**Radio-controlled machinery skate, 20 t class**

**Who and why**
- Riggers who move machine tools inside factories. They now push or winch them, with people close to the load.
- A battery-driven skate goes under the machine's steering end and two unpowered followers go under its tail. One person steers by radio.

**Load and duty**
- 20 t in all: 10 t on the driven skate, 5 t on each follower.
- Level, hard indoor floors with dust, swarf and coolant drips. No ramps.
- At least 6 m/min fully loaded. Must turn on the spot under load.
- 48 V battery. Allow 1,500 W mean draw while hauling and steering 20 t, for 1.5 h per charge.

**Fit**
- All load faces at one height, 185 mm at most.
- The steering end rests on a bearer 150 mm wide and at least 60 mm deep, which must not slip sideways. Equal packing goes on the followers.
- Driven skate within 800 x 750 mm.
- Follower centres adjustable from 800 to 1,150 mm apart.
- One person brings the empty followers into place by hand, pulling up to 500 N. Nothing used for that may foul the load.

**Transport**
- Whole set 300 kg at most. No loose piece over 1.8 m.

**Control and safety**
- Radio control from 20 m.
- Emergency stops to ISO 13850 on the vehicle and the hand unit.

**Business**
- 200 sets a year. Works cost EUR 7,000 a set, tooling EUR 40,000 in all.
- We are a lifting-gear maker with our own plate, machining, welding and paint shops. Regular suppliers do castings, forgings, gears, heat treatment, extrusions, rubber, plastics and electronics.

The designer's answer:

**What 20 t asks for**

The set carries 196 kN. At 2.5% rolling resistance it needs 4.9 kN of pull, and perhaps twice that to start. Turning is harder than hauling, because rollers on fixed axles must skid sideways. Only the steering end is driven, and it has 98 kN on it for grip.

**Steering with two speeds**

A steered axle would need a third drive and height that isn't there. I drive the left and right roller pairs separately and let the skate turn under a turntable.

There are four rollers of 135 mm. Their axles are 156 mm apart, and the middles of the left and right rollers are 468 mm apart. At a floor friction of 0.6, a spot turn under 10 t takes 4 x 0.6 x 24.5 kN x 78 mm = 4.6 kN m. That is 9.8 kN a side, or 660 N m at the rollers. Axles 240 mm apart would need about 1,020 N m, so the rollers stand as close as they reasonably can, with 21 mm between treads.

**Fitting the drives into the frame**

Each side has a 3.18 N m, 3,000 rpm motor, a 45:1 planetary gearhead and two 17:35 spur stages, 190.7:1 in all. At 85% efficiency that gives 517 N m rated and 1,552 N m peak. Both sides pull 2 x 517 / 0.0675 = 15.3 kN. Speed is 15.7 rpm x 0.424 m = 6.7 m/min.

With its brake, a gearmotor is 208 mm long, and there are 280 mm between the bearing walls. Two can't lie end to end, so they lie crosswise at opposite ends of the frame, pointing opposite ways. The 115 mm square gearhead fills the frame's height. It sees 132 N m rated and 395 N m peak, against its 260 and 420. The pinion's hub runs in its own needle bearing, so the tooth load doesn't hang on the gearhead's shaft alone.

The gears are module 3, in case-hardened 16MnCr5. While both rollers of a side share the drive, the 26 mm wide idler is the weakest: 5.2 kN / (26 x 3 x 0.3) = 220 MPa rated. If one roller takes it all, a countershaft tooth sees 10.1 kN / (30 x 3 x 0.3) = 370 MPa. Peak torque triples both, which is one more reason to ask for level floors. Unhardened steel wouldn't last. The teeth's strength at peak torque is still to be worked out.

**From the load to the floor**

A 51120 thrust bearing, good for about 270 kN at rest, carries the turntable. The stack is a cup underside at 108 mm, a 14 mm floor, a 25 mm bearing and an 18 mm disc, which puts the load face at 165 mm. Two ribs 160 mm apart hold the 150 mm bearer. An acetal ring 0.3 mm under the disc takes off-centre load and keeps dirt out.

Two cross ribs carry the cup to the bearing walls. Their arms pass over the gear cases and are only 38 mm deep. Alone, an arm would see 24.5 kN x 65 mm / (12 x 38² / 6) = 550 MPa, too much for S355. The cup's 11 mm flange is therefore welded on top. With 80 mm of it working, the figure is about 230 MPa. With the load on two diagonal rollers it could double, past S355's 355 MPa, so the flange must be strengthened or a floor flatness worked out before release. These welds matter most in the frame.

Each roller turns on two taper bearings on a C45 quill, pinned by a dead axle of 42CrMo4. Rolling straight, the quill sees about 470 N m / 5,300 mm³ = 89 MPa at the outer bearing. Side drag in a spot turn shifts the load 40 mm outward and makes that about 130 MPa. An uneven floor that puts the load on two rollers doubles either.

**Treads**

Steel rollers would mark floors and slip. All treads are TPU moulded on turned steel cores. With 3,200 follower treads and 800 drive treads a year, two moulds suit the price better than casting each tread. The drive treads carry 24.5 kN over about 83 mm, or 295 N/mm, four times the followers' load. Cast polyurethane is the fallback for them.

**Followers, bars and handle**

Each follower has eight 90 mm rollers at 6.1 kN. Four would put 6.1 kN on each 6205 bearing, close to its 7.8 kN static rating; eight put 3.1 kN, or about 5.5 kN while a follower is dragged sideways. The two 25 mm axles pass through five plates at 104 mm pitch, so bending is at most 5.5 kN x 17.5 mm = 96 N m, or 63 MPa.

Two 30 x 3 mm tubes run through sleeves on both followers, and M8 set screws hold the spacing. Solid bars would weigh 8.9 kg each instead of 3.2 kg.

The tow handle's hitch drops over the front bar and stands on a castor. Swung forward, its grip is about 1,050 mm high. It stands above the load faces, so one quick-release pin lets it lift off before the load comes down.

**Battery box, cables and stops**

The 360 x 186 x 94 mm battery can't share the frame with the turntable and motors. It goes into a folded stainless box ahead of the frame. This weight hangs outside a short wheelbase, so two small wheels, 14 mm off the floor, catch the box if the empty skate tips.

A keyed docking plug joins box and frame as the box slides home. A phase cable and a signal cable run to each motor; the left motor's pass through grommets in the ribs. The aerial stands outside, as steel would shield it.

The vehicle's stop and the radio's safety relay both cut the contactor, the supply that holds the spring-applied brakes open, and the driver's enable input. The hand unit has two levers and its own stop in a bought housing.

**Making 200 sets a year**

- **Frame, followers, turntable, hitch:** laser-cut S355 plate with sawn, bent or turned pieces, welded and powder coated. Cast frames would need patterns and still need boring.
- **Gear cases:** laser-cut plates, each with its seats cut in one set-up, so weld draw can't shift those gear centres.
- **Gears:** turned, hobbed, hardened, and ground on their running seats.
- **Axles, quills, cores, pegs:** turned.
- **Box, lid, straps:** 304 sheet, laser cut and folded.
- **Electrics plate and hand-unit panel:** laser-cut 5052 aluminium.
- **Bought:** gearmotors, brakes, bearings, battery, electronics, castors, hinges and latches.

**Assembly and service**

The frame is welded first and its axle seats are reamed in line. Gear cases, built with their gearmotors on the bench, go in from below, then the countershafts and the finished rollers. Each roller is held by one axle and one long bolt. Covers and turntable follow. Two side bolts release the battery box.

**Check against the brief**

- **20 t, split 10 + 5 + 5:** calculated for four bearing drive rollers; the rib arms are unsolved for two. To be proof-loaded, above all the rib arms and drive treads.
- **6 m/min:** met, 6.7 at the motors' rated 3,000 rpm; speed on a nearly flat battery is to be tested. It drops below 6 under about 43 V, so the pack's cut-off must be set above that.
- **Spot turn:** 660 N m is above the rated 517 and below peak, so it suits short turns. Motor heat and grippier floors are to be tested, after working out how long the motors can hold 660 N m.
- **48 V, 1.5 h at 1,500 W:** met by calculation; 2,250 Wh is 78% of the pack's 2,880 Wh.
- **Load faces:** met, all 165 mm unloaded; how much further the drive treads settle under load is to be tested.
- **150 mm bearer:** fits, with 10 mm of play; the ribs rise 42 mm beside its 60 mm. It can slip that far, so it needs packing strips, which aren't in the model yet.
- **800 x 750 mm:** met, 700 x 655 over the box's small wheels, stop button and ring saddles, with the lifting rings hanging.
- **Follower spacing:** met, about 690 to 1,310 mm.
- **500 N hand pull, nothing fouling the load:** the pull is met, as even a 300 kg set rolls at 2.5% x 2.94 kN = 74 N, with the hitch's jaw welds to be proof-loaded. Nothing fouls the load once the hitch is off, but the operator must remember to remove it. A forgotten pole would foul the machine and bend, but not tip it: the 28 x 4 mm tube yields at 1,590 mm³ x 355 MPa = 0.57 kN m, or 2.5 kN at the followers' middle, 230 mm beyond the cheeks, against the 98 kN they carry. Two yellow labels, on the pole's upper and lower sides just below the grip, therefore say to lift the hitch off first; one faces up whichever way the pole is swung. Labels can't prevent the mistake, so the buyer must still be asked whether they suffice.
- **1.8 m:** met, 1,618 mm over the bars' plugs.
- **300 kg:** to be weighed. The estimate is 265 kg, but the pieces as sized may come to about 290 kg.
- **20 m radio, ISO 13850:** to be tested. The stops need yellow backgrounds, which the model lacks, and their circuit's performance level must be calculated.
- **Dust and coolant:** gears are covered and roller bearings sealed, but the motors are open below and rely on their own housings, and the box's lid meets the front wall in an open 0.5 mm seam. The seam needs a seal, and the motors a cover or a stated protection class. To be tested.
- **Level floors:** required. The rigid four-roller frame can't follow dips, and the gear covers clear the floor by only 8 mm.
- **EUR 7,000 and tooling:** not costed; quotes are needed. Plate instead of castings, bought gearmotors and moulded treads serve them.

design.py (build123d, millimetres) builds the pieces and their assembly, and ends with product, the parts list, where each made piece names the folder of its shop programs. Its other words: bodies: what moves as one, the first standing still; joins: how the copies of a body hold; joints: a tree, each at 0 in the pose drawn; stops: copies that meet at the end of a range; loops: pins that close a linkage; couples: gears, screws, belts and cables; followers: pushed along until they touch; rolls: how it runs on the floor; cables: drawn only; order: each copy with the way it comes from, and how far; show: about six seconds of the product at work; along: threaded on before the wire is fixed; beside: lies by the product; carries: the load of its use; yearly: how many are made in a year; spec: the ratings, loads, sizes and flows of such a product; drives: what moves each axis; tools: tool points with their payload. Part 1 of 4:

FILE: design.py
"""Radio-controlled machinery skate, 20 t class: tractor, two followers on bars, tow handle and transmitter."""

import math

from build123d import *


YEARLY = 200
LOAD_Z = 165  # all three load faces
UP = (Align.CENTER, Align.CENTER, Align.MIN)
DOWN = (Align.CENTER, Align.CENTER, Align.MAX)
PITCH = {3: 0.5, 4: 0.7, 5: 0.8, 6: 1, 8: 1.25, 10: 1.5, 12: 1.75, 16: 2}  # ISO coarse threads
CLEAR = {3: 3.4, 4: 4.5, 5: 5.5, 6: 6.6, 8: 9, 10: 11, 12: 13.5}  # their clearance holes
CLINCH_HOLE = {4: 5.4, 5: 6.4, 6: 8.7}
LEAD_IN = 0.5
EDGE_BREAK = 0.3  # chamfer on the plates' cut edges that a hand meets; they are drawn square
WELD_PLAY, BEAD = 0.3, 6  # round a boss or tube in its cut hole; room for a fillet weld
SLIP, PRESS, N7 = 0.05, 0.04, 0.02  # off a shaft that slides in; on a pressed pin or drawn cup; off a ring bearing's seat

# Tractor frame
FRAME_W, FRAME_L, FRAME_BOTTOM, FRAME_TOP, FRAME_T = 600, 400, 20, 135, 12
DECK_W, DECK_T = 368, 10
BRIDGE_W, BRIDGE_T = 40, 20
BRIDGE_X = 160  # its inner end laps under the deck
INNER_W, INNER_L = FRAME_W - 2 * FRAME_T, FRAME_L - 2 * FRAME_T
BEARING_WALL_X = 140  # inner face
KEEL_Z, KEEL_HALF, KEEL_RAMP = 10, 95, 40  # the wall and its cover dip under the roller gears
RIB_Y, RIB_NOTCH, RIB_ENDS = 57, 98, (-127, 75)  # cross ribs under the turntable
RIB_ARM_H, RIB_ARM_R = 38, 10  # their arms reach over the gear cases to the bearing walls
RIB_HOLE_D, RIB_HOLE_X, RIB_HOLE_Z = 25, -74, (118, 41)  # the left drive's cables pass high in front and low behind
DOCK_THREAD, DOCK_X, DOCK_Z = 28, 100, 108
DOCK_HOLE = DOCK_THREAD + 0.3
PEG_X, PEG_Z, PEG_D = 207, 111, 14
PEG_SPIGOT, PEG_NOSE_L, PEG_PLAY = 10, 6, 0.6
COVER_T, COVER_THREAD, CASE_COVER_SCREW_X, GEAR_COVER_SCREW_X = 2, 10, (100, 126), (152, 175)
COVER_SCREW_X = CASE_COVER_SCREW_X + GEAR_COVER_SCREW_X
GUARD_X, GUARD_PLAY = 185.5, 1.5
RING_ROD, RING_W, RING_CORNER, RING_SIDE, RING_Z, RING_GAP = 14, 106, 21, 27, 120, 1
SADDLE_T, SADDLE_W, SADDLE_R, SADDLE_LEG = 4, 60, 7.5, 12
WRAP_D, WRAP_RISE = 22, 16

# Rollers; x runs outward from the tractor's middle. Each is set on its quill at the bench, and a dead axle pins it in the frame
ROLLER_D, ROLLER_W, ROLLER_X, ROLLER_Y = 135, 90, 189, 78
AXLE_Z = ROLLER_D / 2
CORE_D, TREAD_EDGE, TREAD_TAPER = 119, 3, 0.5
HUB_D, HUB_PRESS, HUB_STEP_D, HUB_BORE = 94, 0.08, 97, 61  # the core is pressed on its gear's hub
TAPER = (40, 68, 19, 14.5)  # 32008: bore, outside, width in all and of the cup
QUILL_X, QUILL_L, QUILL_COLLAR, QUILL_PLAY = BEARING_WALL_X + FRAME_T, 134, (50, 5), 0.02
QUILL_PITCH, QUILL_RELIEF, QUILL_NUT, SEAL_T = 1.5, (37.7, 3), (56, 13), 0.3
QUILL_NUT_X = QUILL_X + QUILL_L - 1 - QUILL_NUT[1]
CONE_BACKS = (QUILL_X + QUILL_COLLAR[1] + SEAL_T, QUILL_NUT_X - SEAL_T)
CUP_BACKS = (CONE_BACKS[0] + TAPER[2], CONE_BACKS[1] - TAPER[2])
DEAD_D, DEAD_HEAD, DEAD_TIP, DEAD_BOLT = 25, (40, 15), 2, (10, 180)  # its tip locates the gear case
DEAD_X = BEARING_WALL_X - DEAD_TIP
DEAD_SHANK_L = QUILL_X + QUILL_L - DEAD_X
AXLE_CAP = (66, 4)
AXLE_CAP_X = QUILL_X + QUILL_L + DEAD_HEAD[1]

# Spur train of one side. In the gear case: pinion, idler, counter wheel. Outside the wall: the countershaft, between both roller gears
MODULE, PRESSURE_ANGLE, BACKLASH = 3, 20, 0.15
PINION_TEETH, GEAR_TEETH, SHIFT = 17, 35, 0.2  # the idler and the countershaft have the pinion's teeth, shifted
GEAR_X, FACE = QUILL_X + 2, 30
COUNTER_RISE, PINION_RISE, PINION_CENTRES = 10, 8.5, 51.6  # above the axles; the idler lies in line with the near one
COUNTER_Z, PINION_Z = AXLE_Z + COUNTER_RISE, AXLE_Z + PINION_RISE
PINION_Y = -ROLLER_Y - math.sqrt(PINION_CENTRES**2 - PINION_RISE**2)
CASE_GAP, CASE_FLOAT, CASE_PLAY, CASE_ENDS = 30, 1, 1, (51, 96)  # between its plates, beside the teeth, to the frame; far ends of the plates
CASE_PLATE_X = BEARING_WALL_X - FRAME_T
MOTOR_WALL_X = CASE_PLATE_X - CASE_GAP - FRAME_T
CASE_GEAR_X, CASE_FACE = CASE_PLATE_X - CASE_GAP + CASE_FLOAT, CASE_GAP - 2 * CASE_FLOAT
CASE_HUB_L = BEARING_WALL_X - 0.5 - CASE_GEAR_X
POST_D, POST_SPIGOT, POST_BORE, CASE_SCREW_L, SUNK_HEAD_D = 16, (12, 5), 8.5, 70, 17.9
PINION_NEEDLES, IDLER_NEEDLES, WHEEL_NEEDLES = (40, 47, 12), (25, 32, 26), (45, 52, 12)  # HK4012, HK2526, HK4512
IDLER_COLLAR, IDLER_SPIGOT_L, IDLER_THREAD = (36, 3), 9, 15
IDLER_X = CASE_PLATE_X - IDLER_COLLAR[1] - 0.5 - IDLER_NEEDLES[2]
SPLINE, SPLINE_L, SPLINE_PLAY = (6, 23, 28, 6), 33, 0.3  # ISO 14: splines, minor, major, width
PINION_WASHER = (30, 2.5)
HEX, HEX_L, HEX_PLAY, COUNTER_TAIL = 32, 36, 0.25, 5  # the countershaft plugs into its wheel
BUSH, BUSH_PLAY = (40, 44, 12), 0.04  # wrapped PTFE-lined bush
CLIP, CLIP_T, CLIP_SLOT = (30.3, 3.6, 5.2), 1.5, 1.6  # DIN 471: groove, ring width, lug

# Planetary gearmotor: 115 square flange, 4 x M8 on a 130 circle, 60 pilot
FLANGE, FLANGE_T, FLANGE_PCD, PILOT_D, PILOT_L = 115, 20, 130, 60, 4
GEARHEAD_L, GEARHEAD_RATIO, GEARHEAD_EFFICIENCY, MESH_EFFICIENCY = 86, 45, 0.92, 0.975
MOTOR_D, MOTOR_L, MOTOR_SHAFT = 104, 86, 14
MOTOR_TORQUE, MOTOR_OVERLOAD, MOTOR_RPM = 3.18, 3, 3000
MOTOR_X = MOTOR_WALL_X - GEARHEAD_L
TERMINAL_BOX, TERMINAL_BOX_AT = (23, 32, 26), (45.5, -38, -2)  # low on the side toward the rib
OUTLETS = {"phase": (46, -39.5), "signal": (53, -28), "brake": (38, -51)}
FLANGE_SCREWS = [(s * FLANGE_PCD / 2 / math.sqrt(2), t * FLANGE_PCD / 2 / math.sqrt(2)) for s in (-1, 1) for t in (-1, 1)]
RATIO = GEARHEAD_RATIO * (GEAR_TEETH / PINION_TEETH) ** 2
EFFICIENCY = GEARHEAD_EFFICIENCY * MESH_EFFICIENCY**3

# Turntable
DISC_D, DISC_T, DISC_RIM = 286, 18, 12
CHANNEL, CHANNEL_RIB, RIB_CHAMFER = 160, (200, 42, 20), 10
GUSSET, GUSSET_Y = (22, 30, 12), 42  # reach, height, chamfer
THRUST = (100, 135, 25)  # 51120
SPIGOT_L, PIN_SOCKET, DISC_FLAT_D = 6, 12, 190
CUP_D, CUP_FLOOR, CUP_EDGE, CUP_FLANGE, CUP_LIP = 150, 14, 3, (274, 11), (266, 3)
SKID_BORE, SKID_PLAY, SKID_GAP = 216, 0.4, 0.3  # the ring that the disc leans on under a load off its centre
THRUST_Z = LOAD_Z - DISC_T - THRUST[2]
CUP_Z, SKID_Z = THRUST_Z - CUP_FLOOR, FRAME_TOP + CUP_FLANGE[1]
SKID_T = LOAD_Z - DISC_RIM - SKID_GAP - SKID_Z
PIN_Z, PIN_PLAY, PIN_THREAD, RETAINER = CUP_Z - 0.5, 0.15, 22, (56, 6)  # the play lets the disc lean without bending its pin
PIN_L = LOAD_Z - DISC_T - SPIGOT_L + PIN_SOCKET - PIN_Z

# Battery box; its own origin is the middle of its underside
SHEET, SHEET_R = 1.5, 1.5
BOX_W, BOX_L, BOX_H, BOX_GAP, BOX_Z = 584, 246, 104, 32, 24
BOX_Y = -FRAME_L / 2 - BOX_GAP - BOX_L / 2
BOX_FRONT_H, CORNER_GAP = 41.5, 0.2
FASCIA_W, FASCIA_H, FASCIA_NOTCH = 270, 62.5, 3.5  # the front wall rises into a notch of the lid and carries the controls
LID_W, LID_LIP, LID_SEAM, SLOPE_RUN, SLOPE_ANGLE = 590, 12, 0.5, 38, 48
SLOPE_FOOT = BOX_H - SLOPE_RUN * math.tan(math.radians(SLOPE_ANGLE))
SLOPE_L = SLOPE_RUN / math.cos(math.radians(SLOPE_ANGLE))
LIP_SETBACK = 3  # from a crease to the start of the side lip
SWITCH_AT, START_AT, METER_AT, CHARGE_AT = (-105, 42), (-54, 47), (0, 47), (105, 47)  # x and height
SWITCH_CUT, METER_CUT = (22.2, 30.2), (58, 22)
PANEL_HOLE, CHARGE_HOLE, AERIAL_HOLE = 22.3, 20.2, 6.5
LATCH_X, LATCH_H = 204, 31
LATCH_DRAW = 0.5  # the catch stands this much beyond the bail's free length
SUPPORT_X, SUPPORT_Y, SUPPORT_WHEEL, SUPPORT_CLEAR = 277, -134.5, (20, 16), 14  # tip wheels under the front corners
SUPPORT_SCREWS = (-110, -95)
AERIAL_AT = (96, 80)  # y and height of the fitting on the right wall
STOP_AT = (55, 64)  # the same on the left wall
HINGE_X, HINGE_L, HINGE_LEAF, HINGE_OUT, HINGE_KNUCKLE, HINGE_PIN = 163, 60, 22, 3.5, 5.5, 2.5
HINGE_H = BOX_H - 1.5 * SHEET
HINGE_SCREWS, HINGE_SCREW_DOWN = 36, 14
LID_OPEN = 110  # past centre, so its weight keeps it on the stays
STAY_X, STAY_W, STAY_T, STAY_PIVOT, STAY_SCREW_AT = 284.5, 16, 2, (60, 88), (20, 86)  # inner face, section, y and height of rivet and screw
STAY_PIN, STAY_PLAY, STAY_LUG, STAY_STUD = 5, 0.3, (40, 8), (7, 10)
NAME_PLATE, NAME_PLATE_Y = (76, 43, 1), 89
BEARER_T, BEARER_R = 3, 3
BEARER_L, BEARER_H, BEARER_NOSE_H, BEARER_TALL, BEARER_FLANGE = 217, 37, 19, 67, 28
FOOT_W, FOOT_T = 57, 8  # the plate that bolts a bearer to the frame
BEARER_BOLT_X, BEARER_BOLT_Z, SIDE_BOLT = (250, 270), 44, (93, 21)

# What the box holds, in the box's coordinates
BATTERY, BATTERY_AT, PAD_W, PAD_T, PAD_SQUEEZE = (360, 186, 94), (92, 21), 40, 3, 1
BATTERY_TOP = SHEET + PAD_T - PAD_SQUEEZE + BATTERY[2]
BATTERY_POSTS = {"plus": (-64, 82), "minus": (20, 82), "charge": (-62, 62), "controls": (-48, 62)}  # y and height at the pack's left end
BATTERY_HANDLE, BATTERY_HANDLE_X = (25, 150, 2), 75  # two webbing handles lie on the pack
BATTERY_STOP, BATTERY_PLAY = (60, 12, 3), 0.5
CHARGE_GUARD, CHARGE_GUARD_AT, CHARGE_GUARD_POSTS = (44, 26, 20), (165, -92), {"in": (-14, 0), "inhibit": (0, 6), "out": (14, 0)}
STRAP_X, STRAP_W, STRAP_FOOT, STRAP_TONGUE = (-20, 235), 25, 22, 4
STRAP_FRONT = BATTERY_AT[1] - BATTERY[1] / 2
STRAP_SCREW_Y = STRAP_FRONT - 13
PLATE, PLATE_AT = (194, 206, 5), (-189, 14)
PLATE_SCREWS = [(x, y) for x in (-250, -104) for y in (-82, 110)]
EAR, EAR_T = 10, 2
UNITS = {  # length, width, height, x, y, turn, screws across an ear
    "Driver": (130, 100, 40, -205, 57, 0, (-40, 40)),
    "Converter": (54, 50, 28, -242, -39, 0, (0,)),
    "Contactor": (50, 36, 46, -182, -34, 90, (0,)),
    "Fuse": (64, 24, 20, -141, -42, 90, (0,)),
    "Isolator": (64, 28, 20, -110, -8, 90, (0,)),
}
STUD_SPAN, CONTACTOR_SPAN, POST_H = 44, 22, 7
DRIVER_POSTS = {"minus": (45, -37), "plus": (20, -37), "right": (42, -16), "left": (22, -4), "right hall": (42, 14), "left hall": (22, 14), "control": (-4, 34), "brakes": (-35, -37), "inhibit": (-12, -37)}
BOARD, BOARD_HOLES, STANDOFF_L = (76, 78, 1.6), (66, 68), 40
BOARD_PLUGS = {"supply": (-14, -32), "start": (12, -32), "coil": (31, -16), "left brake": (31, 0), "right brake": (31, 16), "stop": (-21, 32), "driver": (-4, 32), "receiver": (16, 32)}
PLUG_SERIES = {"supply": "VH", "start": "PH", "coil": "PH", "left brake": "XH", "right brake": "XH", "stop": "XH", "driver": "PH", "receiver": "XH"}  # JST: VH 10 A, XH 3 A, PH 2 A
PLUG_H = {"VH": 11, "XH": 7, "PH": 6}
RECEIVER, RECEIVER_AT, RECEIVER_SCREWS = (70, 40, 26), (-160, 68), 50

# Followers; their own origin is on the floor under the top's middle
TRAIN_AT, FOLLOWER_SPAN = (46, 652), 1154
FOLLOWER_W, FOLLOWER_T, CELL, CELLS = 286, 10, 104, 4
FOLLOWER_L = CELLS * CELL + FOLLOWER_T
UNDER_TOP = LOAD_Z - FOLLOWER_T
DIMPLES, DIMPLE_PITCH, DIMPLE_D = (10, 6), (43, 50), 7
SIDE_BOTTOM, EAR_X, EAR_R = 87, 264, 25
TAB_BOTTOM, DIVIDER_BOTTOM, DIVIDER_FOOT = 77, 22, 196
HANDLE_TUBE, SLEEVE_TUBE, BAR_TUBE = (35, 2.5), (40, 4.5), (30, 3)  # diameter and wall
SLEEVE_L, SLEEVE_Z = 295, 137
SLEEVE_Y = (FOLLOWER_W + SLEEVE_TUBE[0]) / 2
SLEEVE_LUG, SLEEVE_LUG_X = (10, 14), (62, 138)  # short rods welded in the groove above each sleeve
BAR_PLAY = (SLEEVE_TUBE[0] - 2 * SLEEVE_TUBE[1] - BAR_TUBE[0]) / 2
CLAMP_BOSS_HOLE, CLAMP_BOSS_L, CLAMP_BOSS_FROM, CLAMP_SCREW_L = 16, 9, 16, 12  # the boss starts this far from the sleeve's axis
BAR_L, BAR_Z = 1610, SLEEVE_Z + BAR_PLAY
WHEEL_D, WHEEL_CORE_D, WHEEL_BORE, WHEEL_RECESS = 90, 76, 45, 3
AXLE_Y, AXLE_BEARING, AXLE_HOLE = 80, (25, 52, 15), 25.5  # the axles lie outside the four middle rows of dimples; 6205-2RS
WHEEL_SEAT_D = AXLE_BEARING[1] - N7  # under the turning outer ring
AXLE_THREAD, AXLE_END, AXLE_RELIEF = 16, 25, (13, 3)
AXLE_SPACER = (32, AXLE_HOLE, 4.7)

# Tow handle; y and z as on the floor, x from the handle's middle
TOW_X, PIVOT_Y, PIVOT_Z, POLE_ANGLE, POLE_SWING = 35, 292, 155, 15, 125
HITCH_W, ARM_T, ARM_NOSE_R, ARM_EYE_R = 106, 10, 18, 27
JAW_W, JAW_T, JAW_PLAY, JAW_LEG, ARM_HOOK = 110, 4, 0.5, 18, 10  # open below: the hitch lifts off the bar before a load comes down
JAW_R = BAR_TUBE[0] / 2 + JAW_PLAY
HITCH_PIN, HITCH_PIN_HOLE = (10, 40, 9.5), 10.2  # diameter, grip, tip
HITCH_EYE = (TRAIN_AT[1] - SLEEVE_Y - PIVOT_Y, BAR_Z - JAW_PLAY - PIVOT_Z)  # from the pivot
WEB_FROM, WEB_TO, WEB_DOWN, WEB_T = 20, 140, 18, 10  # from the pivot
CASTOR_Y, CASTOR_BOSS_D = 396, 40
CHEEK_T, CHEEK_L, CHEEK_R, HEEL, TAIL_R, TAIL_DOWN = 8, 130, 17, (100, 120), 6, 21
PIVOT_HOLE, PIVOT_TUBE, PIVOT_BORE = 12.3, (22, 5), 12.2
POLE_TUBE, GRIP_TUBE, POLE_FROM, POLE_L, GRIP_L = (28, 4), (30, 2), 35, 1390, 436
POLE_LABEL, POLE_LABEL_FROM = (0.3, 120, 2), 1220  # thickness, length, edges off the pole's middle; from the pivot
PIVOT_TUBE_L = HITCH_W - 2 * ARM_T - 1.5

# Transmitter; rows are height, length, width, corner radius
REMOTE_AT = (522, -60)
REMOTE_OUTSIDE = [(0, 174, 114, 12), (88, 182, 120, 16), (112, 194, 130, 22), (168, 230, 148, 34)]
REMOTE_ROOM = [(3, 168, 108, 9), (80, 175, 113, 12), (96, 156, 94, 20), (109, 156, 94, 20)]
REMOTE_WELL = [(108, 176, 114, 14), (169, 198, 126, 24)]
DIP_Z, DIP_FLOOR, DIP_MOUTH, REMOTE_RIM_R = 122, 92, 140, 3
WINDOW, WINDOW_Z = (96, 34, 11), 134
PANEL, PANEL_SCREWS, PILOT_HOLE = (174, 112, 2, 13), (158, 96), 2.3
STICKS, STICK_HOLE = [(-57, -14), (57, -14)], 22.3
REMOTE_STOP, REMOTE_START, START_HOLE = (42, 23), (-10, 5), 16.2
TOGGLES, TOGGLE_HOLE = [*[(x, -37) for x in range(-28, 29, 14)], (-42, 16), (-23, 34)], 6.2
PILOT_LAMPS, PILOT_LAMP_HOLE = [(22, -4), (5, 34)], 8.2
JACK_AT, JACK_HOLE = (-58, 36), 8.2  # charges the cell pack
REMOTE_UNITS = {"Radio": (90, 40, 14, 24), "Cell pack": (72, 38, 20, -24)}  # length, width, height, y
REMOTE_BOSS_D, REMOTE_BOSS_TOP = 8, 12


# Bought parts, as sold
SCREW_HEADS = {"cap": {4: (7, 4), 10: (16, 10)}, "button": {3: (5.7, 1.65), 4: (7.6, 2.2), 5: (9.5, 2.75), 8: (14, 4.4)}, "hex": {6: (10, 4), 8: (13, 5.3), 12: (18, 7.5)}}
WASHERS = {6: (12, 6.4, 1.6), 8: (16, 8.4, 1.6), 12: (24, 13, 2.5), 16: (30, 17, 3)}
LOCK_NUTS = {12: (18, 10.8, 14.4), 16: (24, 14.8, 19.6)}  # across flats, height of the hexagon and of the whole
CLINCH_BODY = {4: (7.9, 2), 5: (8.7, 2), 6: (11, 4)}
THRUST_BALL, THRUST_BALLS = 13.5, 24
BRAKE_D, BRAKE_L, BRAKE_PCD, BRAKE_DISC, BRAKE_PLATE, BRAKE_HUB, BRAKE_LEAD = 87, 36.3, 72, 6, 5, (24, 18), (46, 18.7)
OUTPUT_END = CASE_GEAR_X + SPLINE_L - 0.5 - MOTOR_X
DOCK_D, DOCK_NOSE, DOCK_FLATS, DOCK_KEY, PLUG_TAIL, SOCKET_TAIL = 32, (26, 20), 34, 3, 8, 19
CASTOR_H, CASTOR_WHEEL, CASTOR_TRAIL, CASTOR_HEAD_D, CASTOR_FORK = 100, (75, 32), 30, 54, (36, 3)
LATCH_PIVOT, LATCH_BAIL_PIVOT, LATCH_HOOK, LATCH_WIRE, LATCH_SHEET = 5, (-4, 3.6), 13.2, 1.5, 0.8
STOP_DEPTH, STOP_TRAVEL, SWITCH_DEPTH, METER_DEPTH, SOCKET_DEPTH = 47, 5, 26, 22, 13.5
BUTTONS = {22: (25, 17, 37), 16: (18, 12, 33)}  # head, button, depth with the tabs
STICK_DEPTH, STICK_PIVOT, STICK_SWING, TOGGLE_DEPTH, PILOT_LAMP_DEPTH, JACK_DEPTH = 30, 2, 25, 16, 22, 13


def along_x(x=0, y=0, z=0, turn=0):
    """A place whose own z runs along +x, with its own x along +y and its own y up."""
    return Plane((x, y, z), x_dir=(0, 1, 0), z_dir=(1, 0, 0)).location * Rot(0, 0, turn)


def facing(origin, way, x_dir=None):
    """A place whose own z points the given way."""
    return Plane(origin, x_dir=x_dir or ((0, 1, 0) if way[0] else (1, 0, 0)), z_dir=way).location


def turned(outline):
    """A body of revolution about z through (diameter, z) corners."""
    with BuildPart() as body:
        with BuildSketch(Plane.XZ):
            Polygon(*[(d / 2, z) for d, z in outline], align=None)
        revolve(axis=Axis.Z)
    return body.part


def sleeve(outside, bore, length, edge=0):
    with BuildPart() as body:
        Cylinder(outside / 2, length, align=UP)
        Cylinder(bore / 2, length, align=UP, mode=Mode.SUBTRACT)
        if edge:
            chamfer(body.edges().filter_by(GeomType.CIRCLE), edge)
    return body.part


def rims(body, d):
    """The circular edges of one diameter, from the bottom up."""
    return body.edges().filter_by(GeomType.CIRCLE).filter_by(lambda edge: abs(edge.radius - d / 2) < 0.001).sort_by(Axis.Z)


def tube(section, length):
    return sleeve(section[0], section[0] - 2 * section[1], length)


def drilled_depth(size, depth):
    """Full-diameter depth of the tap drill under a blind thread."""
    return depth + 3 * PITCH[size]


def blind_thread(size, depth):
    """The room of a tapped blind hole, from z = 0 down."""
    core, floor = size - PITCH[size], drilled_depth(size, depth)
    return turned([(0, 0), (size, 0), (size, -depth), (core, -depth), (core, -floor), (0, -floor - 0.3 * core)])


def folded(corners, width, t=SHEET, r=SHEET_R):
    """A bent strip, width along x, whose middle line runs through (y, z) corners."""
    with BuildPart() as strip:
        with BuildSketch(Plane.YZ):
            with BuildLine():
                FilletPolyline(*corners, radius=r + t / 2)
            trace(line_width=t)
        extrude(amount=width / 2, both=True)
    return strip.part


def bend_corner(length, t=SHEET, r=SHEET_R):
    """A quarter bend along x between a sheet that lies on z = 0 at -y and a wall whose outside is y = 0."""
    with BuildPart() as corner:
        with BuildSketch(Plane.YZ):
            with Locations((-r - t, r + t)):
                Circle(r + t)
                Circle(r, mode=Mode.SUBTRACT)
                Rectangle(r + t, r + t, align=(Align.MIN, Align.MAX), mode=Mode.INTERSECT)
        extrude(amount=length / 2, both=True)
    return corner.part


# ---------------------------------------------------------------- tractor frame


def frame_plate(length):
    """Outline of an upright frame plate; its y is the height above the floor."""
    with BuildSketch() as outline:
        with Locations((0, FRAME_BOTTOM)):
            Rectangle(length, FRAME_TOP - FRAME_BOTTOM, align=(Align.CENTER, Align.MIN))
    return outline.sketch


def keel_plate(length):
    """The same, with its lower edge dipping under the roller gears."""
    half = [(KEEL_HALF, KEEL_Z), (KEEL_HALF + KEEL_RAMP, FRAME_BOTTOM), (length / 2, FRAME_BOTTOM), (length / 2, FRAME_TOP)]
    with BuildSketch() as outline:
        Polygon(*half, *[(-y, z) for y, z in reversed(half)], align=None)
    return outline.sketch


def led_in(plate, *diameters):
    """The upper edges of a plate's bores."""
    return [edge for d in diameters for edge in rims(plate, d).group_by(Axis.Z)[-1]]


AXLE_SPOTS, COUNTER_SPOT, PINION_SPOT = [(-ROLLER_Y, AXLE_Z), (ROLLER_Y, AXLE_Z)], (0, COUNTER_Z), (PINION_Y, PINION_Z)
POST_SPOTS = [(PINION_Y + u, PINION_Z + v) for u, v in FLANGE_SCREWS]


def make_side_plate():
    with BuildPart() as plate:
        extrude(frame_plate(FRAME_L), amount=FRAME_T)
        with Locations(*AXLE_SPOTS):
            Hole((DEAD_HEAD[0] + WELD_PLAY) / 2)
    return plate.part


def make_bearing_wall():
    with BuildPart() as wall:
        extrude(keel_plate(INNER_L), amount=FRAME_T)
        with Locations(*AXLE_SPOTS):
            Hole(DEAD_D / 2)
        with Locations(COUNTER_SPOT):
            Hole(BUSH[1] / 2)
        chamfer(led_in(wall, DEAD_D, BUSH[1]), LEAD_IN)
    return wall.part


def make_rear_plate():
    with BuildPart() as plate:
        extrude(frame_plate(INNER_W), amount=FRAME_T)
        with Locations(*[facing((s * x, FRAME_BOTTOM, FRAME_T / 2), (0, -1, 0)) for s in (-1, 1) for x in COVER_SCREW_X]):
            add(blind_thread(5, COVER_THREAD), mode=Mode.SUBTRACT)
    return plate.part


def make_front_plate():
    with BuildPart() as plate:
        add(make_rear_plate())
        for s in (-1, 1):
            with Locations((s * DOCK_X, DOCK_Z)):
                Hole(DOCK_HOLE / 2)
            with Locations((s * PEG_X, PEG_Z)):
                Hole((PEG_SPIGOT + WELD_PLAY) / 2)
            with Locations(*[(s * x, BEARER_BOLT_Z) for x in BEARER_BOLT_X]):
                Hole(8 / 2)  # M8
    return plate.part


def make_cross_rib():
    """The cup's floor sits in its notch, and the cup's flange on its top edge."""
    (far, near), arm = RIB_ENDS, FRAME_TOP - RIB_ARM_H
    with BuildPart() as rib:
        with BuildSketch() as outline:
            Polygon((far, FRAME_BOTTOM), (near, FRAME_BOTTOM), (near, arm), (BEARING_WALL_X, arm), (BEARING_WALL_X, FRAME_TOP), (-BEARING_WALL_X, FRAME_TOP), (-BEARING_WALL_X, arm), (far, arm), align=None)
            fillet(outline.vertices().sort_by_distance((near, arm))[0], RIB_ARM_R)
            with Locations((0, CUP_Z)):
                Rectangle(RIB_NOTCH, FRAME_TOP, align=(Align.CENTER, Align.MIN), mode=Mode.SUBTRACT)
            fillet(outline.vertices().group_by(Axis.Y)[-2], CUP_EDGE)
            with Locations(*[(RIB_HOLE_X, z) for z in RIB_HOLE_Z]):
                Circle(RIB_HOLE_D / 2, mode=Mode.SUBTRACT)
        extrude(amount=FRAME_T)
    return rib.part


def make_deck():
    with BuildPart() as deck:
        Box(DECK_W, FRAME_L, DECK_T, align=UP)
        Hole((CUP_FLANGE[0] + WELD_PLAY) / 2)
    return deck.part


def make_bridge():
    with BuildPart() as bridge:
        Box(INNER_W / 2 - BRIDGE_X, BRIDGE_W, BRIDGE_T)
    return bridge.part


def make_turntable_cup():
    """The thrust bearing lies in its pocket, and the skid ring on its flange, inside the lip."""
    flange, seat, pocket = FRAME_TOP - CUP_Z, SKID_Z - CUP_Z, THRUST[1] + 1
    with BuildPart() as cup:
        Cylinder(CUP_D / 2, flange, align=UP)
        with Locations((0, 0, flange)):
            Cylinder(CUP_FLANGE[0] / 2, CUP_FLANGE[1] + CUP_LIP[1], align=UP)
        for d, floor in ((CUP_LIP[0], seat), (pocket, CUP_FLOOR)):
            with Locations((0, 0, floor)):
                Cylinder(d / 2, seat, align=UP, mode=Mode.SUBTRACT)
        Hole(BUSH[1] / 2)
        chamfer(led_in(cup, CUP_FLANGE[0], CUP_LIP[0], pocket, BUSH[1]), 1)
        chamfer(rims(cup, CUP_D)[0], CUP_EDGE)
    return cup.part


def make_box_peg():
    """The box slides up to its shoulder; its nose holds the back wall down."""
    with BuildPart() as peg:
        Cylinder(PEG_SPIGOT / 2, FRAME_T - 2, align=DOWN)
        Cylinder(PEG_D / 2, BOX_GAP, align=UP)
        Cylinder(PEG_SPIGOT / 2, BOX_GAP + PEG_NOSE_L, align=UP)
        chamfer([peg.edges().sort_by(Axis.Z)[0], peg.edges().sort_by(Axis.Z)[-1]], 1)
    return peg.part


def u_strap(inside, t, leg, width):
    """Flat bar bent to a U about z, open toward -x."""
    with BuildPart() as strap:
        with BuildSketch():
            for r, mode in ((inside + t, Mode.ADD), (inside, Mode.SUBTRACT)):
                with Locations((-leg, 0)):
                    SlotCenterToCenter(2 * leg, 2 * r, mode=mode)
            with Locations((-leg, 0)):
                Rectangle(width, width, align=(Align.MAX, Align.CENTER), mode=Mode.SUBTRACT)
        extrude(amount=width / 2, both=True)
    return strap.part


def make_ring_saddle():
    return u_strap(SADDLE_R, SADDLE_T, SADDLE_LEG, SADDLE_W)


def make_lifting_ring():
    """Hangs toward -y."""
    # Its ends are butt welded and lie inside the saddle; the seam is drawn as the gap left by bending
    half, bow = RING_W / 2, -RING_CORNER - RING_SIDE
    with BuildPart() as ring:
        with BuildLine() as path:
            FilletPolyline((RING_GAP / 2, 0), (half, 0), (half, bow), radius=RING_CORNER)
            ThreePointArc((half, bow), (0, bow - half), (-half, bow))
            FilletPolyline((-half, bow), (-half, 0), (-RING_GAP / 2, 0), radius=RING_CORNER)
        with BuildSketch(Plane.YZ.offset(RING_GAP / 2)):
            Circle(RING_ROD / 2)
        sweep(path=path.wire())
    return ring.part


def cover_screws(spots):
    return [(x, s * (FRAME_L - FRAME_T) / 2) for x in spots for s in (-1, 1)]


def make_case_cover():
    with BuildPart() as cover:
        with BuildSketch():
            with Locations(((MOTOR_WALL_X + BEARING_WALL_X) / 2, 0)):
                RectangleRounded(BEARING_WALL_X - MOTOR_WALL_X - 2 * CASE_PLAY, FRAME_L, 4)
        extrude(amount=COVER_T)
        with Locations(*cover_screws(CASE_COVER_SCREW_X)):
            Hole(CLEAR[5] / 2)
    return cover.part


GEAR_COVER_X = (BEARING_WALL_X, GUARD_X + COVER_T)
GEAR_COVER_LINE = [(y, z - COVER_T / 2) for y, z in ((KEEL_HALF, KEEL_Z), (KEEL_HALF + KEEL_RAMP, FRAME_BOTTOM), (FRAME_L / 2, FRAME_BOTTOM))]  # half of its middle line


def make_gear_cover():
    """In the tractor's coordinates; it follows the bearing wall's lower edge."""
    with BuildPart() as cover:
        with Locations((sum(GEAR_COVER_X) / 2, 0, 0)):
            add(folded([(-y, z) for y, z in reversed(GEAR_COVER_LINE)] + GEAR_COVER_LINE, GEAR_COVER_X[1] - GEAR_COVER_X[0], COVER_T, COVER_T))
        with Locations(*cover_screws(GEAR_COVER_SCREW_X)):
            Hole(CLEAR[5] / 2)
    return cover.part


def make_gear_guard():
    """Stands on the gear cover, between the gears and the treads."""
    with BuildPart() as guard:
        with BuildSketch():
            add(keel_plate(INNER_L - 2 * GUARD_PLAY))
            with Locations(*[(y, FRAME_TOP) for y, z in AXLE_SPOTS]):
                SlotCenterToCenter(2 * (FRAME_TOP - AXLE_Z), HUB_STEP_D + 2 * GUARD_PLAY, rotation=90, mode=Mode.SUBTRACT)
            with Locations((0, FRAME_TOP - BRIDGE_T - GUARD_PLAY)):
                Rectangle(2 * ROLLER_Y, FRAME_TOP, align=(Align.CENTER, Align.MIN), mode=Mode.SUBTRACT)
        extrude(amount=COVER_T)
    return guard.part


# ---------------------------------------------------------------- rollers and gears


def make_drive_core():
    # Knurled, blasted and primed for its tread, and drawn smooth
    with BuildPart() as core:
        add(sleeve(CORE_D, HUB_D, ROLLER_W))
        chamfer(rims(core, HUB_D), 1)
    return core.part


WHEEL_SEAT = WHEEL_RECESS + AXLE_BEARING[2]


def make_follower_core():
    with BuildPart() as core:
        add(sleeve(WHEEL_CORE_D, WHEEL_BORE, ROLLER_W))
        with Locations((0, 0, 0), (0, 0, ROLLER_W - WHEEL_SEAT)):
            Cylinder(WHEEL_SEAT_D / 2, WHEEL_SEAT, align=UP, mode=Mode.SUBTRACT)
        chamfer(rims(core, WHEEL_SEAT_D)[::3], LEAD_IN)
    return core.part


def tread_on(core, outside):
    with BuildPart() as tread:
        add(turned([(core, 0), (outside, TREAD_TAPER), (outside, ROLLER_W - TREAD_TAPER), (core, ROLLER_W)]))
        fillet(rims(tread, outside), TREAD_EDGE)
    return tread.part


def make_drive_tread():
    return tread_on(CORE_D, ROLLER_D)


def make_follower_tread():
    return tread_on(WHEEL_CORE_D, WHEEL_D)


QUILL_RELIEF_Z = QUILL_NUT_X - QUILL_X - 1 - QUILL_RELIEF[1]


def make_roller_quill():
    """Both cones sit on it, back to back; the nut on its end sets their play."""
    with BuildPart() as quill:
        Cylinder(QUILL_COLLAR[0] / 2, QUILL_COLLAR[1], align=UP)
        Cylinder((TAPER[0] - QUILL_PLAY) / 2, QUILL_RELIEF_Z, align=UP)
        Cylinder(QUILL_RELIEF[0] / 2, QUILL_L, align=UP)
        with Locations((0, 0, QUILL_L)):
            Cylinder(TAPER[0] / 2, QUILL_L - QUILL_RELIEF_Z - QUILL_RELIEF[1], align=DOWN)  # M40 x 1.5
        Hole(DEAD_D / 2)
        chamfer([*rims(quill, DEAD_D), rims(quill, TAPER[0])[-1], rims(quill, QUILL_COLLAR[0])[0]], 1)
    return quill.part


def make_roller_axle():
    """Its head slides in the side plate, so the bolt through it clamps quill, wall and gear case whatever the frame's width."""
    with BuildPart() as axle:
        Cylinder((DEAD_D - SLIP) / 2, DEAD_SHANK_L, align=UP)
        with Locations((0, 0, DEAD_SHANK_L)):
            Cylinder(DEAD_HEAD[0] / 2, DEAD_HEAD[1], align=UP)
        Hole(CLEAR[DEAD_BOLT[0]] / 2)
        chamfer([rims(axle, DEAD_D - SLIP)[0], *rims(axle, DEAD_HEAD[0]), rims(axle, CLEAR[DEAD_BOLT[0]])[0]], LEAD_IN)
    return axle.part


def make_axle_cap():
    return sleeve(AXLE_CAP[0], CLEAR[DEAD_BOLT[0]], AXLE_CAP[1])


def tip_diameter(teeth, shift=0):
    return MODULE * (teeth + 2 + 2 * shift)


def toothed_outline(teeth, shift=0):
    """Involute teeth, one of them on +x."""
    pitch, pressure = MODULE * teeth / 2, math.radians(PRESSURE_ANGLE)
    base, tip, root = pitch * math.cos(pressure), tip_diameter(teeth, shift) / 2, pitch - (1.25 - shift) * MODULE
    start, thickness = root + 0.38 * MODULE, MODULE * (math.pi / 2 + 2 * shift * math.tan(pressure)) - BACKLASH

    def half_angle(r):
        a = math.acos(min(base / r, 1))
        return thickness / (2 * pitch) + math.tan(pressure) - pressure - math.tan(a) + a

    def spot(r, angle):
        return r * math.cos(angle), r * math.sin(angle)

    radii = [start + (tip - start) * k / 5 for k in range(6)]
    step, foot = 2 * math.pi / teeth, half_angle(start) + 0.38 * MODULE / root
    heel = (root + 0.11 * MODULE, half_angle(start) + 0.14 * MODULE / root)
    with BuildSketch() as outline:
        with BuildLine():
            for k in range(teeth):
                mid = k * step
                for s in (-1, 1):
                    Spline(*[spot(r, mid + s * half_angle(r)) for r in radii])
                    ThreePointArc(spot(start, mid + s * half_angle(start)), spot(heel[0], mid + s * heel[1]), spot(root, mid + s * foot))
                ThreePointArc(spot(tip, mid - half_angle(tip)), spot(tip, mid), spot(tip, mid + half_angle(tip)))
                ThreePointArc(spot(root, mid + foot), spot(root, mid + step / 2), spot(root, mid + step - foot))
        make_face()
    return outline.sketch


HUB_STEP_L, HUB_L = ROLLER_X - GEAR_X, ROLLER_X + ROLLER_W - GEAR_X
CUP_SEAT_D, CUP_SEATS = TAPER[1] - N7, [(0, CUP_BACKS[0] - GEAR_X), (CUP_BACKS[1] - GEAR_X, HUB_L)]


def make_roller_gear():
    """Its long hub holds both bearing cups, and carries the core up to the step."""
    with BuildPart() as gear:
        extrude(toothed_outline(GEAR_TEETH), amount=FACE)
        Cylinder(HUB_STEP_D / 2, HUB_STEP_L, align=UP)
        Cylinder((HUB_D + HUB_PRESS) / 2, HUB_L, align=UP)
        Hole(HUB_BORE / 2)
        for start, end in CUP_SEATS:
            with Locations((0, 0, start)):
                Cylinder(CUP_SEAT_D / 2, end - start, align=UP, mode=Mode.SUBTRACT)
        chamfer([*rims(gear, CUP_SEAT_D)[::3], rims(gear, HUB_D + HUB_PRESS)[-1]], 1)
    return gear.part


COUNTER_JOURNAL_D, COUNTER_SHOULDER = BUSH[0] - BUSH_PLAY, CASE_GEAR_X + CASE_HUB_L - GEAR_X
COUNTER_GROOVE, COUNTER_END = MOTOR_WALL_X - CLIP_SLOT - GEAR_X, MOTOR_WALL_X - COUNTER_TAIL - GEAR_X


def make_countershaft():
    """Its teeth drive both rollers; the journal runs in the bearing wall, and the hexagon plugs into the counter wheel."""
    with BuildPart() as shaft:
        extrude(toothed_outline(PINION_TEETH, SHIFT), amount=FACE)
        Cylinder(COUNTER_JOURNAL_D / 2, -COUNTER_SHOULDER, align=DOWN)
        Cylinder(HEX / 2, -COUNTER_END, align=DOWN)
        chamfer([rims(shaft, COUNTER_JOURNAL_D)[0], rims(shaft, HEX)[0]], LEAD_IN)
        add(hexagon(HEX, HEX_L, COUNTER_SHOULDER - HEX_L))
        with Locations((0, 0, COUNTER_GROOVE)):
            add(sleeve(2 * HEX, CLIP[0], CLIP_SLOT), mode=Mode.SUBTRACT)
    return shaft.part


WHEEL_HUB = (MOTOR_WALL_X - CASE_GEAR_X, CASE_HUB_L)


def make_counter_wheel():
    """Its hubs run on needles in both plates of the case."""
    with BuildPart() as wheel:
        extrude(toothed_outline(GEAR_TEETH), amount=CASE_FACE)
        with Locations((0, 0, WHEEL_HUB[0])):
            Cylinder(WHEEL_NEEDLES[0] / 2, WHEEL_HUB[1] - WHEEL_HUB[0], align=UP)
        chamfer(rims(wheel, WHEEL_NEEDLES[0])[::3], LEAD_IN)
        add(hexagon(HEX + HEX_PLAY, WHEEL_HUB[1] - WHEEL_HUB[0], WHEEL_HUB[0]), mode=Mode.SUBTRACT)
    return wheel.part


IDLER_BORE = IDLER_NEEDLES[1] - PRESS


def make_idler():
    with BuildPart() as idler:
        extrude(toothed_outline(PINION_TEETH, SHIFT), amount=IDLER_NEEDLES[2])
        Hole(IDLER_BORE / 2)
        chamfer(rims(idler, IDLER_BORE), LEAD_IN)
    return idler.part


IDLER_PIN_STEPS = [  # diameter, from, to
    (DEAD_D - SLIP, 0, FRAME_T),
    (IDLER_NEEDLES[0], FRAME_T, FRAME_T + CASE_GAP - IDLER_COLLAR[1]),
    (IDLER_COLLAR[0], FRAME_T + CASE_GAP - IDLER_COLLAR[1], FRAME_T + CASE_GAP),
    (DEAD_D + PRESS, FRAME_T + CASE_GAP, FRAME_T + CASE_GAP + IDLER_SPIGOT_L),
]


def make_idler_pin():
    """Pressed into the case plate up to its collar; the near axle's bolt screws into that end."""
    with BuildPart() as pin:
        for d, start, end in IDLER_PIN_STEPS:
            with Locations((0, 0, start)):
                Cylinder(d / 2, end - start, align=UP)
        chamfer([rims(pin, IDLER_PIN_STEPS[0][0])[0], rims(pin, IDLER_PIN_STEPS[-1][0])[-1]], LEAD_IN)
        with Locations((0, 0, IDLER_PIN_STEPS[-1][2])):
            add(blind_thread(DEAD_BOLT[0], IDLER_THREAD), mode=Mode.SUBTRACT)
    return pin.part


PINION_RECESS_D = PINION_WASHER[0] + 1


def make_pinion():
    """Its hub runs on needles in the case plate, so the gearhead bears no overhung load."""
    count, minor, major, width = SPLINE
    with BuildPart() as pinion:
        extrude(toothed_outline(PINION_TEETH), amount=CASE_FACE)
        Cylinder(PINION_NEEDLES[0] / 2, CASE_HUB_L, align=UP)
        Hole(minor / 2)
        with Locations((0, 0, SPLINE_L)):
            Cylinder(PINION_RECESS_D / 2, CASE_HUB_L, align=UP, mode=Mode.SUBTRACT)
        chamfer([rims(pinion, PINION_NEEDLES[0])[-1], rims(pinion, minor)[0]], LEAD_IN)
        with PolarLocations(0, count):
            Box((major + SPLINE_PLAY) / 2, width, SPLINE_L, align=(Align.MIN, Align.CENTER, Align.MIN), mode=Mode.SUBTRACT)
    return pinion.part


def make_pinion_washer():
    return sleeve(PINION_WASHER[0], CLEAR[8], PINION_WASHER[1])


def case_outline(end):
    """y and height; it passes under the arms of both cross ribs, which are welded on their inner and lower edges."""
    near, under = CASE_PLAY - INNER_L / 2, FRAME_TOP - RIB_ARM_H - BEAD
    with BuildSketch() as outline:
        with Locations((near, FRAME_BOTTOM)):
            Rectangle(end - near, FRAME_TOP - CASE_PLAY - FRAME_BOTTOM, align=Align.MIN)
        with Locations((BEAD - RIB_Y, under)):
            Rectangle(BEAD + FRAME_T + CASE_PLAY, FRAME_TOP, align=(Align.MAX, Align.MIN), mode=Mode.SUBTRACT)
        with Locations((RIB_Y - BEAD, under)):
            Rectangle(INNER_L, FRAME_TOP, align=Align.MIN, mode=Mode.SUBTRACT)
    return outline.sketch


MOTOR_WALL_BORES = [(PILOT_D, PINION_SPOT), (DEAD_D, AXLE_SPOTS[0]), (WHEEL_NEEDLES[1] - PRESS, COUNTER_SPOT)]
CASE_PLATE_BORES = [(PINION_NEEDLES[1] - PRESS, PINION_SPOT), *MOTOR_WALL_BORES[1:]]
CASE_RECESS = DEAD_TIP + 0.5


def case_wall(end, bores):
    with BuildPart() as wall:
        extrude(case_outline(end), amount=FRAME_T)
        for d, middle in bores:
            with Locations(middle):
                Hole(d / 2)
        chamfer(led_in(wall, *[d for d, middle in bores]), LEAD_IN)
        with Locations(*POST_SPOTS):
            Hole(POST_SPIGOT[0] / 2)
    return wall.part


def make_motor_wall():
    """The gear case's inner plate; the gearhead stands on it."""
    return case_wall(CASE_ENDS[0], MOTOR_WALL_BORES)


def make_case_plate():
    """The gear case's outer plate; both axles locate it and draw it against the bearing wall."""
    with BuildPart() as plate:
        add(case_wall(CASE_ENDS[1], CASE_PLATE_BORES))
        with Locations(*[(y, z, FRAME_T) for y, z in POST_SPOTS]):
            CounterSinkHole(POST_SPIGOT[0] / 2, SUNK_HEAD_D / 2, counter_sink_angle=90)
        with Locations((*AXLE_SPOTS[1], FRAME_T)):
            CounterBoreHole(DEAD_BOLT[0] / 2, DEAD_D / 2, CASE_RECESS)  # M10
    return plate.part


def make_case_post():
    """Its spigots locate both plates."""
    d, length = POST_SPIGOT
    with BuildPart() as post:
        Cylinder(POST_D / 2, CASE_GAP)
        Cylinder((d - SLIP) / 2, CASE_GAP + 2 * length)
        chamfer(rims(post, d - SLIP)[::3], LEAD_IN)
        Hole(POST_BORE / 2)
    return post.part


# ---------------------------------------------------------------- turntable


def make_turntable_disc():
    """The bearing's upper washer seats on z = 0."""
    with BuildPart() as disc:
        add(turned([(0, 0), (CUP_D, 0), (DISC_FLAT_D, DISC_T - DISC_RIM), (DISC_D, DISC_T - DISC_RIM), (DISC_D, DISC_T), (0, DISC_T)]))
        Cylinder(THRUST[0] / 2, SPIGOT_L, align=DOWN)
        chamfer([disc.edges().sort_by(Axis.Z)[0], disc.edges().filter_by(GeomType.CIRCLE).sort_by(Axis.Z)[-1]], 1)
        with Locations((0, 0, -SPIGOT_L)):
            Cylinder(BUSH[0] / 2, PIN_SOCKET, align=UP, mode=Mode.SUBTRACT)
    return disc.part


def make_skid_ring():
    """Greased acetal; it also keeps dirt from the thrust bearing."""
    return sleeve(CUP_LIP[0] - SKID_PLAY, SKID_BORE, SKID_T)


def make_channel_rib():
    with BuildPart() as rib:
        with BuildSketch() as outline:
            Rectangle(*CHANNEL_RIB[:2], align=(Align.CENTER, Align.MIN))
            chamfer(outline.vertices().group_by(Axis.Y)[-1], RIB_CHAMFER)
        extrude(amount=CHANNEL_RIB[2])
    return rib.part


def make_gusset():
    with BuildPart() as gusset:
        with BuildSketch() as outline:
            Rectangle(*GUSSET[:2], align=(Align.MIN, Align.MIN))
            chamfer(outline.vertices().group_by(Axis.Y)[-1].sort_by(Axis.X)[-1], GUSSET[2])
        extrude(amount=CHANNEL_RIB[2])
    return gusset.part


def make_centre_pin():
    with BuildPart() as pin:
        Cylinder((BUSH[0] - PIN_PLAY) / 2, PIN_L, align=UP)
        chamfer(pin.edges().filter_by(GeomType.CIRCLE), 1)
        add(blind_thread(12, PIN_THREAD), rotation=(180, 0, 0), mode=Mode.SUBTRACT)
    return pin.part


def make_retainer():
    return sleeve(RETAINER[0], CLEAR[12], RETAINER[1])


# ---------------------------------------------------------------- battery box

BEND = SHEET_R + SHEET


def box_back_wall():
    """x and height."""
    with BuildSketch() as wall:
        with Locations((0, BEND)):
            Rectangle(BOX_W - 2 * SHEET - 2 * CORNER_GAP, BOX_H - SHEET - CORNER_GAP - BEND, align=(Align.CENTER, Align.MIN))
        for s in (-1, 1):
            with Locations((s * HINGE_X, BOX_H - SHEET)):
                Rectangle(HINGE_L + 2, 2 * (SHEET + 0.5), mode=Mode.SUBTRACT)
            with Locations(*[(s * HINGE_X + t * HINGE_SCREWS / 2, HINGE_H - HINGE_SCREW_DOWN) for t in (-1, 1)]):
                Circle(CLINCH_HOLE[4] / 2, mode=Mode.SUBTRACT)
            with Locations((s * PEG_X, PEG_Z - BOX_Z)):
                Circle((PEG_SPIGOT + PEG_PLAY) / 2, mode=Mode.SUBTRACT)
            with Locations((RECEIVER_AT[0] + s * RECEIVER_SCREWS / 2, RECEIVER_AT[1])):
                Circle(CLEAR[4] / 2, mode=Mode.SUBTRACT)
        with Locations((-DOCK_X, DOCK_Z - BOX_Z)):
            Circle(DOCK_HOLE / 2, mode=Mode.SUBTRACT)
        with Locations(*[(x, BATTERY_TOP + SHEET - 1) for x in STRAP_X]):
            Rectangle(STRAP_W + 1, 2.2, mode=Mode.SUBTRACT)
    return wall.sketch


def box_front_wall():
    """x and height."""
    with BuildSketch() as wall:
        with Locations((0, BEND)):
            Rectangle(BOX_W - 2 * SHEET - 2 * CORNER_GAP, BOX_FRONT_H - BEND, align=(Align.CENTER, Align.MIN))
            Rectangle(FASCIA_W, FASCIA_H - BEND, align=(Align.CENTER, Align.MIN))
        for place, cut in ((SWITCH_AT, SWITCH_CUT), (METER_AT, METER_CUT)):
            with Locations(place):
                Rectangle(*cut, mode=Mode.SUBTRACT)
        for place, d in ((START_AT, PANEL_HOLE), (CHARGE_AT, CHARGE_HOLE)):
            with Locations(place):
                Circle(d / 2, mode=Mode.SUBTRACT)
    return wall.sketch

def box_side_wall(side):
    """y and height; the lid lies on its top edge."""
    end, inset = BOX_L / 2 - SHEET - CORNER_GAP, SHEET + LID_SEAM
    crease = -BOX_L / 2 + SLOPE_RUN + inset / math.sin(math.radians(SLOPE_ANGLE)) - SHEET / math.tan(math.radians(SLOPE_ANGLE))
    foot = BOX_H - SHEET - (crease + end) * math.tan(math.radians(SLOPE_ANGLE))
    with BuildSketch() as wall:
        Polygon((-end, BEND), (end, BEND), (end, BOX_H - SHEET), (crease, BOX_H - SHEET), (-end, foot), align=None)
        with Locations(SIDE_BOLT):
            Circle(CLINCH_HOLE[6] / 2, mode=Mode.SUBTRACT)
        with Locations(STAY_SCREW_AT):
            Circle(CLEAR[5] / 2, mode=Mode.SUBTRACT)
        with Locations(AERIAL_AT if side > 0 else STOP_AT):
            Circle((AERIAL_HOLE if side > 0 else PANEL_HOLE) / 2, mode=Mode.SUBTRACT)
    return wall.sketch


CHARGE_GUARD_SCREWS = [(CHARGE_GUARD_AT[0] + s * (CHARGE_GUARD[0] + EAR) / 2, CHARGE_GUARD_AT[1]) for s in (-1, 1)]


def box_floor():
    with BuildSketch() as floor:
        Rectangle(BOX_W - 2 * BEND, BOX_L - 2 * BEND)
        with Locations(*PLATE_SCREWS):
            Circle(CLEAR[4] / 2, mode=Mode.SUBTRACT)
        with Locations(*[(x, STRAP_SCREW_Y) for x in STRAP_X]):
            Circle(CLINCH_HOLE[5] / 2, mode=Mode.SUBTRACT)
        with Locations(*[(s * SUPPORT_X, y) for s in (-1, 1) for y in SUPPORT_SCREWS], *CHARGE_GUARD_SCREWS):
            Circle(CLINCH_HOLE[4] / 2, mode=Mode.SUBTRACT)
    return floor.sketch


def make_box():
    # A folded tray. Its corners are TIG welded shut, and are drawn as they leave the brake
    with BuildPart() as box:
        extrude(box_floor(), amount=SHEET)
        for turn, length, reach in ((0, BOX_W, BOX_L), (90, BOX_L, BOX_W), (180, BOX_W, BOX_L), (270, BOX_L, BOX_W)):
            with Locations(Rot(0, 0, turn) * Pos(0, reach / 2, 0)):
                add(bend_corner(length - 2 * BEND))
        extrude(Plane.XZ.offset(-BOX_L / 2) * box_back_wall(), amount=SHEET, dir=(0, -1, 0))
        extrude(Plane.XZ.offset(BOX_L / 2) * box_front_wall(), amount=SHEET, dir=(0, 1, 0))
        for s in (-1, 1):
            extrude(Plane.YZ.offset(s * BOX_W / 2) * box_side_wall(s), amount=SHEET, dir=(-s, 0, 0))
    return box.part


SLOPE = Pos(0, -BOX_L / 2, SLOPE_FOOT) * Rot(SLOPE_ANGLE, 0, 0)  # the slope's outside, y up the slope from its foot
LID_TOP = Pos(0, -BOX_L / 2 + SLOPE_RUN, BOX_H)  # the top's outside, y back from the crease
LIP_MITRE = (LID_LIP - BEND) * math.tan(math.radians(SLOPE_ANGLE / 2))
LID_LIPS = [(LID_TOP, LIP_SETBACK, BOX_L - SLOPE_RUN, LIP_MITRE, 0), (SLOPE, LIP_SETBACK, SLOPE_L - LIP_SETBACK, 0, LIP_MITRE)]  # face, from, to, mitre at each end


def make_lid():
    half = SHEET / 2
    front, top = -BOX_L / 2 + half, BOX_H - half
    crease = -BOX_L / 2 + SLOPE_RUN + half * math.tan(math.radians(SLOPE_ANGLE / 2))
    foot = top - (crease - front) * math.tan(math.radians(SLOPE_ANGLE))
    with BuildPart() as lid:
        add(folded([(BOX_L / 2, top), (crease, top), (front, foot), (front, BOX_FRONT_H + LID_SEAM)], LID_W - 2 * BEND))
        for face, start, end, mitre_start, mitre_end in LID_LIPS:
            for s in (-1, 1):
                with Locations(face * Pos(s * LID_W / 2, (start + end) / 2, 0) * Rot(0, 0, s * 90) * Rot(180, 0, 0)):
                    add(bend_corner(end - start))
                with BuildSketch(Plane(face * Plane.YZ.offset(s * (LID_W - SHEET) / 2).location)):
                    Polygon((start, -BEND), (start + mitre_start, -LID_LIP), (end - mitre_end, -LID_LIP), (end, -BEND), align=None)
                extrude(amount=half, both=True)
        with Locations(SLOPE * Pos(0, FASCIA_NOTCH, 0)):
            Box(FASCIA_W + 2 * LID_SEAM, SLOPE_FOOT, SLOPE_FOOT, align=(Align.CENTER, Align.MAX, Align.CENTER), mode=Mode.SUBTRACT)
    return lid.part


HINGE_AT = Vector(BOX_L / 2 + HINGE_OUT, HINGE_H)
STAY_SHUT = math.dist(STAY_PIVOT, STAY_SCREW_AT)  # from rivet to screw, with the lid shut and open
STAY_OPEN = (HINGE_AT + (Vector(STAY_PIVOT) - HINGE_AT).rotate(Axis.Z, -LID_OPEN) - Vector(STAY_SCREW_AT)).length


def make_lid_stay():
    """Its origin is the rivet. The slot runs under the head of a stud on the side wall, and its far end stops the lid."""
    near, far = STAY_SHUT - STAY_STUD[0], STAY_OPEN + STAY_STUD[0] / 2
    with BuildPart() as stay:
        with BuildSketch():
            with Locations((-STAY_OPEN / 2, 0)):
                SlotCenterToCenter(STAY_OPEN, STAY_W)
            with Locations((-(near + far) / 2, 0)):
                SlotOverall(far - near, STAY_STUD[0] + 2 * STAY_PLAY, mode=Mode.SUBTRACT)
        extrude(amount=STAY_T)
        Hole((STAY_PIN + STAY_PLAY) / 2)
    return stay.part


def make_stay_lug():
    """Welded under the lid; its origin is the rivet."""
    base, r = STAY_LUG
    lid = BOX_H - SHEET - STAY_PIVOT[1]
    with BuildPart() as lug:
        extrude(hull_outline([(0, 0, r), (base / 2, lid, 0), (-base / 2, lid, 0)]), amount=STAY_T, dir=(0, 0, 1))
        Hole(STAY_PIN / 2)
    return lug.part


def make_name_plate():
    with BuildPart() as plate:
        with BuildSketch():
            RectangleRounded(*NAME_PLATE[:2], 2)
        extrude(amount=NAME_PLATE[2])
    return plate.part


BEARER_BEND = BEARER_R + BEARER_T
BEARER_AT = (BOX_W / 2 + BEARER_T, -FRAME_L / 2 - FOOT_T, BOX_Z - BEARER_T)  # the right one's outer corner


def bearer_web():
    """y and height."""
    with BuildSketch() as web:
        Polygon((-BEARER_L, BEARER_BEND), (0, BEARER_BEND), (0, BEARER_H), (-BEARER_TALL, BEARER_H), (-BEARER_TALL - BEARER_H + BEARER_NOSE_H, BEARER_NOSE_H), (-BEARER_L, BEARER_NOSE_H), align=None)
        with Locations((BOX_Y + SIDE_BOLT[0] - BEARER_AT[1], SIDE_BOLT[1] + BEARER_T)):
            Circle(CLEAR[6] / 2, mode=Mode.SUBTRACT)
    return web.sketch


def make_right_bearer():
    """The box stands on its ledge."""
    with BuildPart() as bearer:
        extrude(Plane.YZ * bearer_web(), amount=BEARER_T, dir=(-1, 0, 0))
        with Locations(Pos(0, -BEARER_L / 2, 0) * Rot(0, 0, -90)):
            add(bend_corner(BEARER_L, BEARER_T, BEARER_R))
        with Locations((-BEARER_BEND, 0, 0)):
            Box(BEARER_FLANGE - BEARER_BEND, BEARER_L, BEARER_T, align=(Align.MAX, Align.MAX, Align.MIN))
    return bearer.part


def make_bearer_foot():
    """Its origin is the lower outer corner; turned over, it serves the other side."""
    with BuildPart() as foot:
        Box(FOOT_W, BEARER_H, FOOT_T, align=Align.MIN)
        with Locations(*[(BEARER_AT[0] - x, BEARER_BOLT_Z - BEARER_AT[2]) for x in BEARER_BOLT_X]):
            Hole(CLEAR[8] / 2)
    return foot.part


def make_left_bearer():
    with BuildPart() as bearer:
        add(mirror(make_right_bearer(), Plane.YZ, mode=Mode.PRIVATE))
    return bearer.part


STRAP_CORNERS = [(BOX_L / 2 + STRAP_TONGUE, BATTERY_TOP + SHEET / 2), (STRAP_FRONT - SHEET / 2, BATTERY_TOP + SHEET / 2), (STRAP_FRONT - SHEET / 2, 1.5 * SHEET), (STRAP_FRONT - STRAP_FOOT, 1.5 * SHEET)]


def make_battery_strap():
    """Its tongue lies in a slot of the back wall; the foot's screw draws it down on the pack."""
    with BuildPart() as strap:
        add(folded(STRAP_CORNERS, STRAP_W))
        with Locations((0, STRAP_SCREW_Y, 2 * SHEET)):
            Hole(CLEAR[5] / 2, 2 * SHEET)
    return strap.part


def make_battery_pad():
    """One lies under each strap."""
    with BuildPart() as pad:
        with BuildSketch():
            RectangleRounded(PAD_W, BATTERY[1] - 10, 5)
        extrude(amount=PAD_T)
    return pad.part


def make_battery_stop():
    """Stands on edge at the pack's ends and behind it; the straps close the front."""
    with BuildPart() as stop:
        Box(*BATTERY_STOP, align=(Align.CENTER, Align.MIN, Align.MIN))
    return stop.part
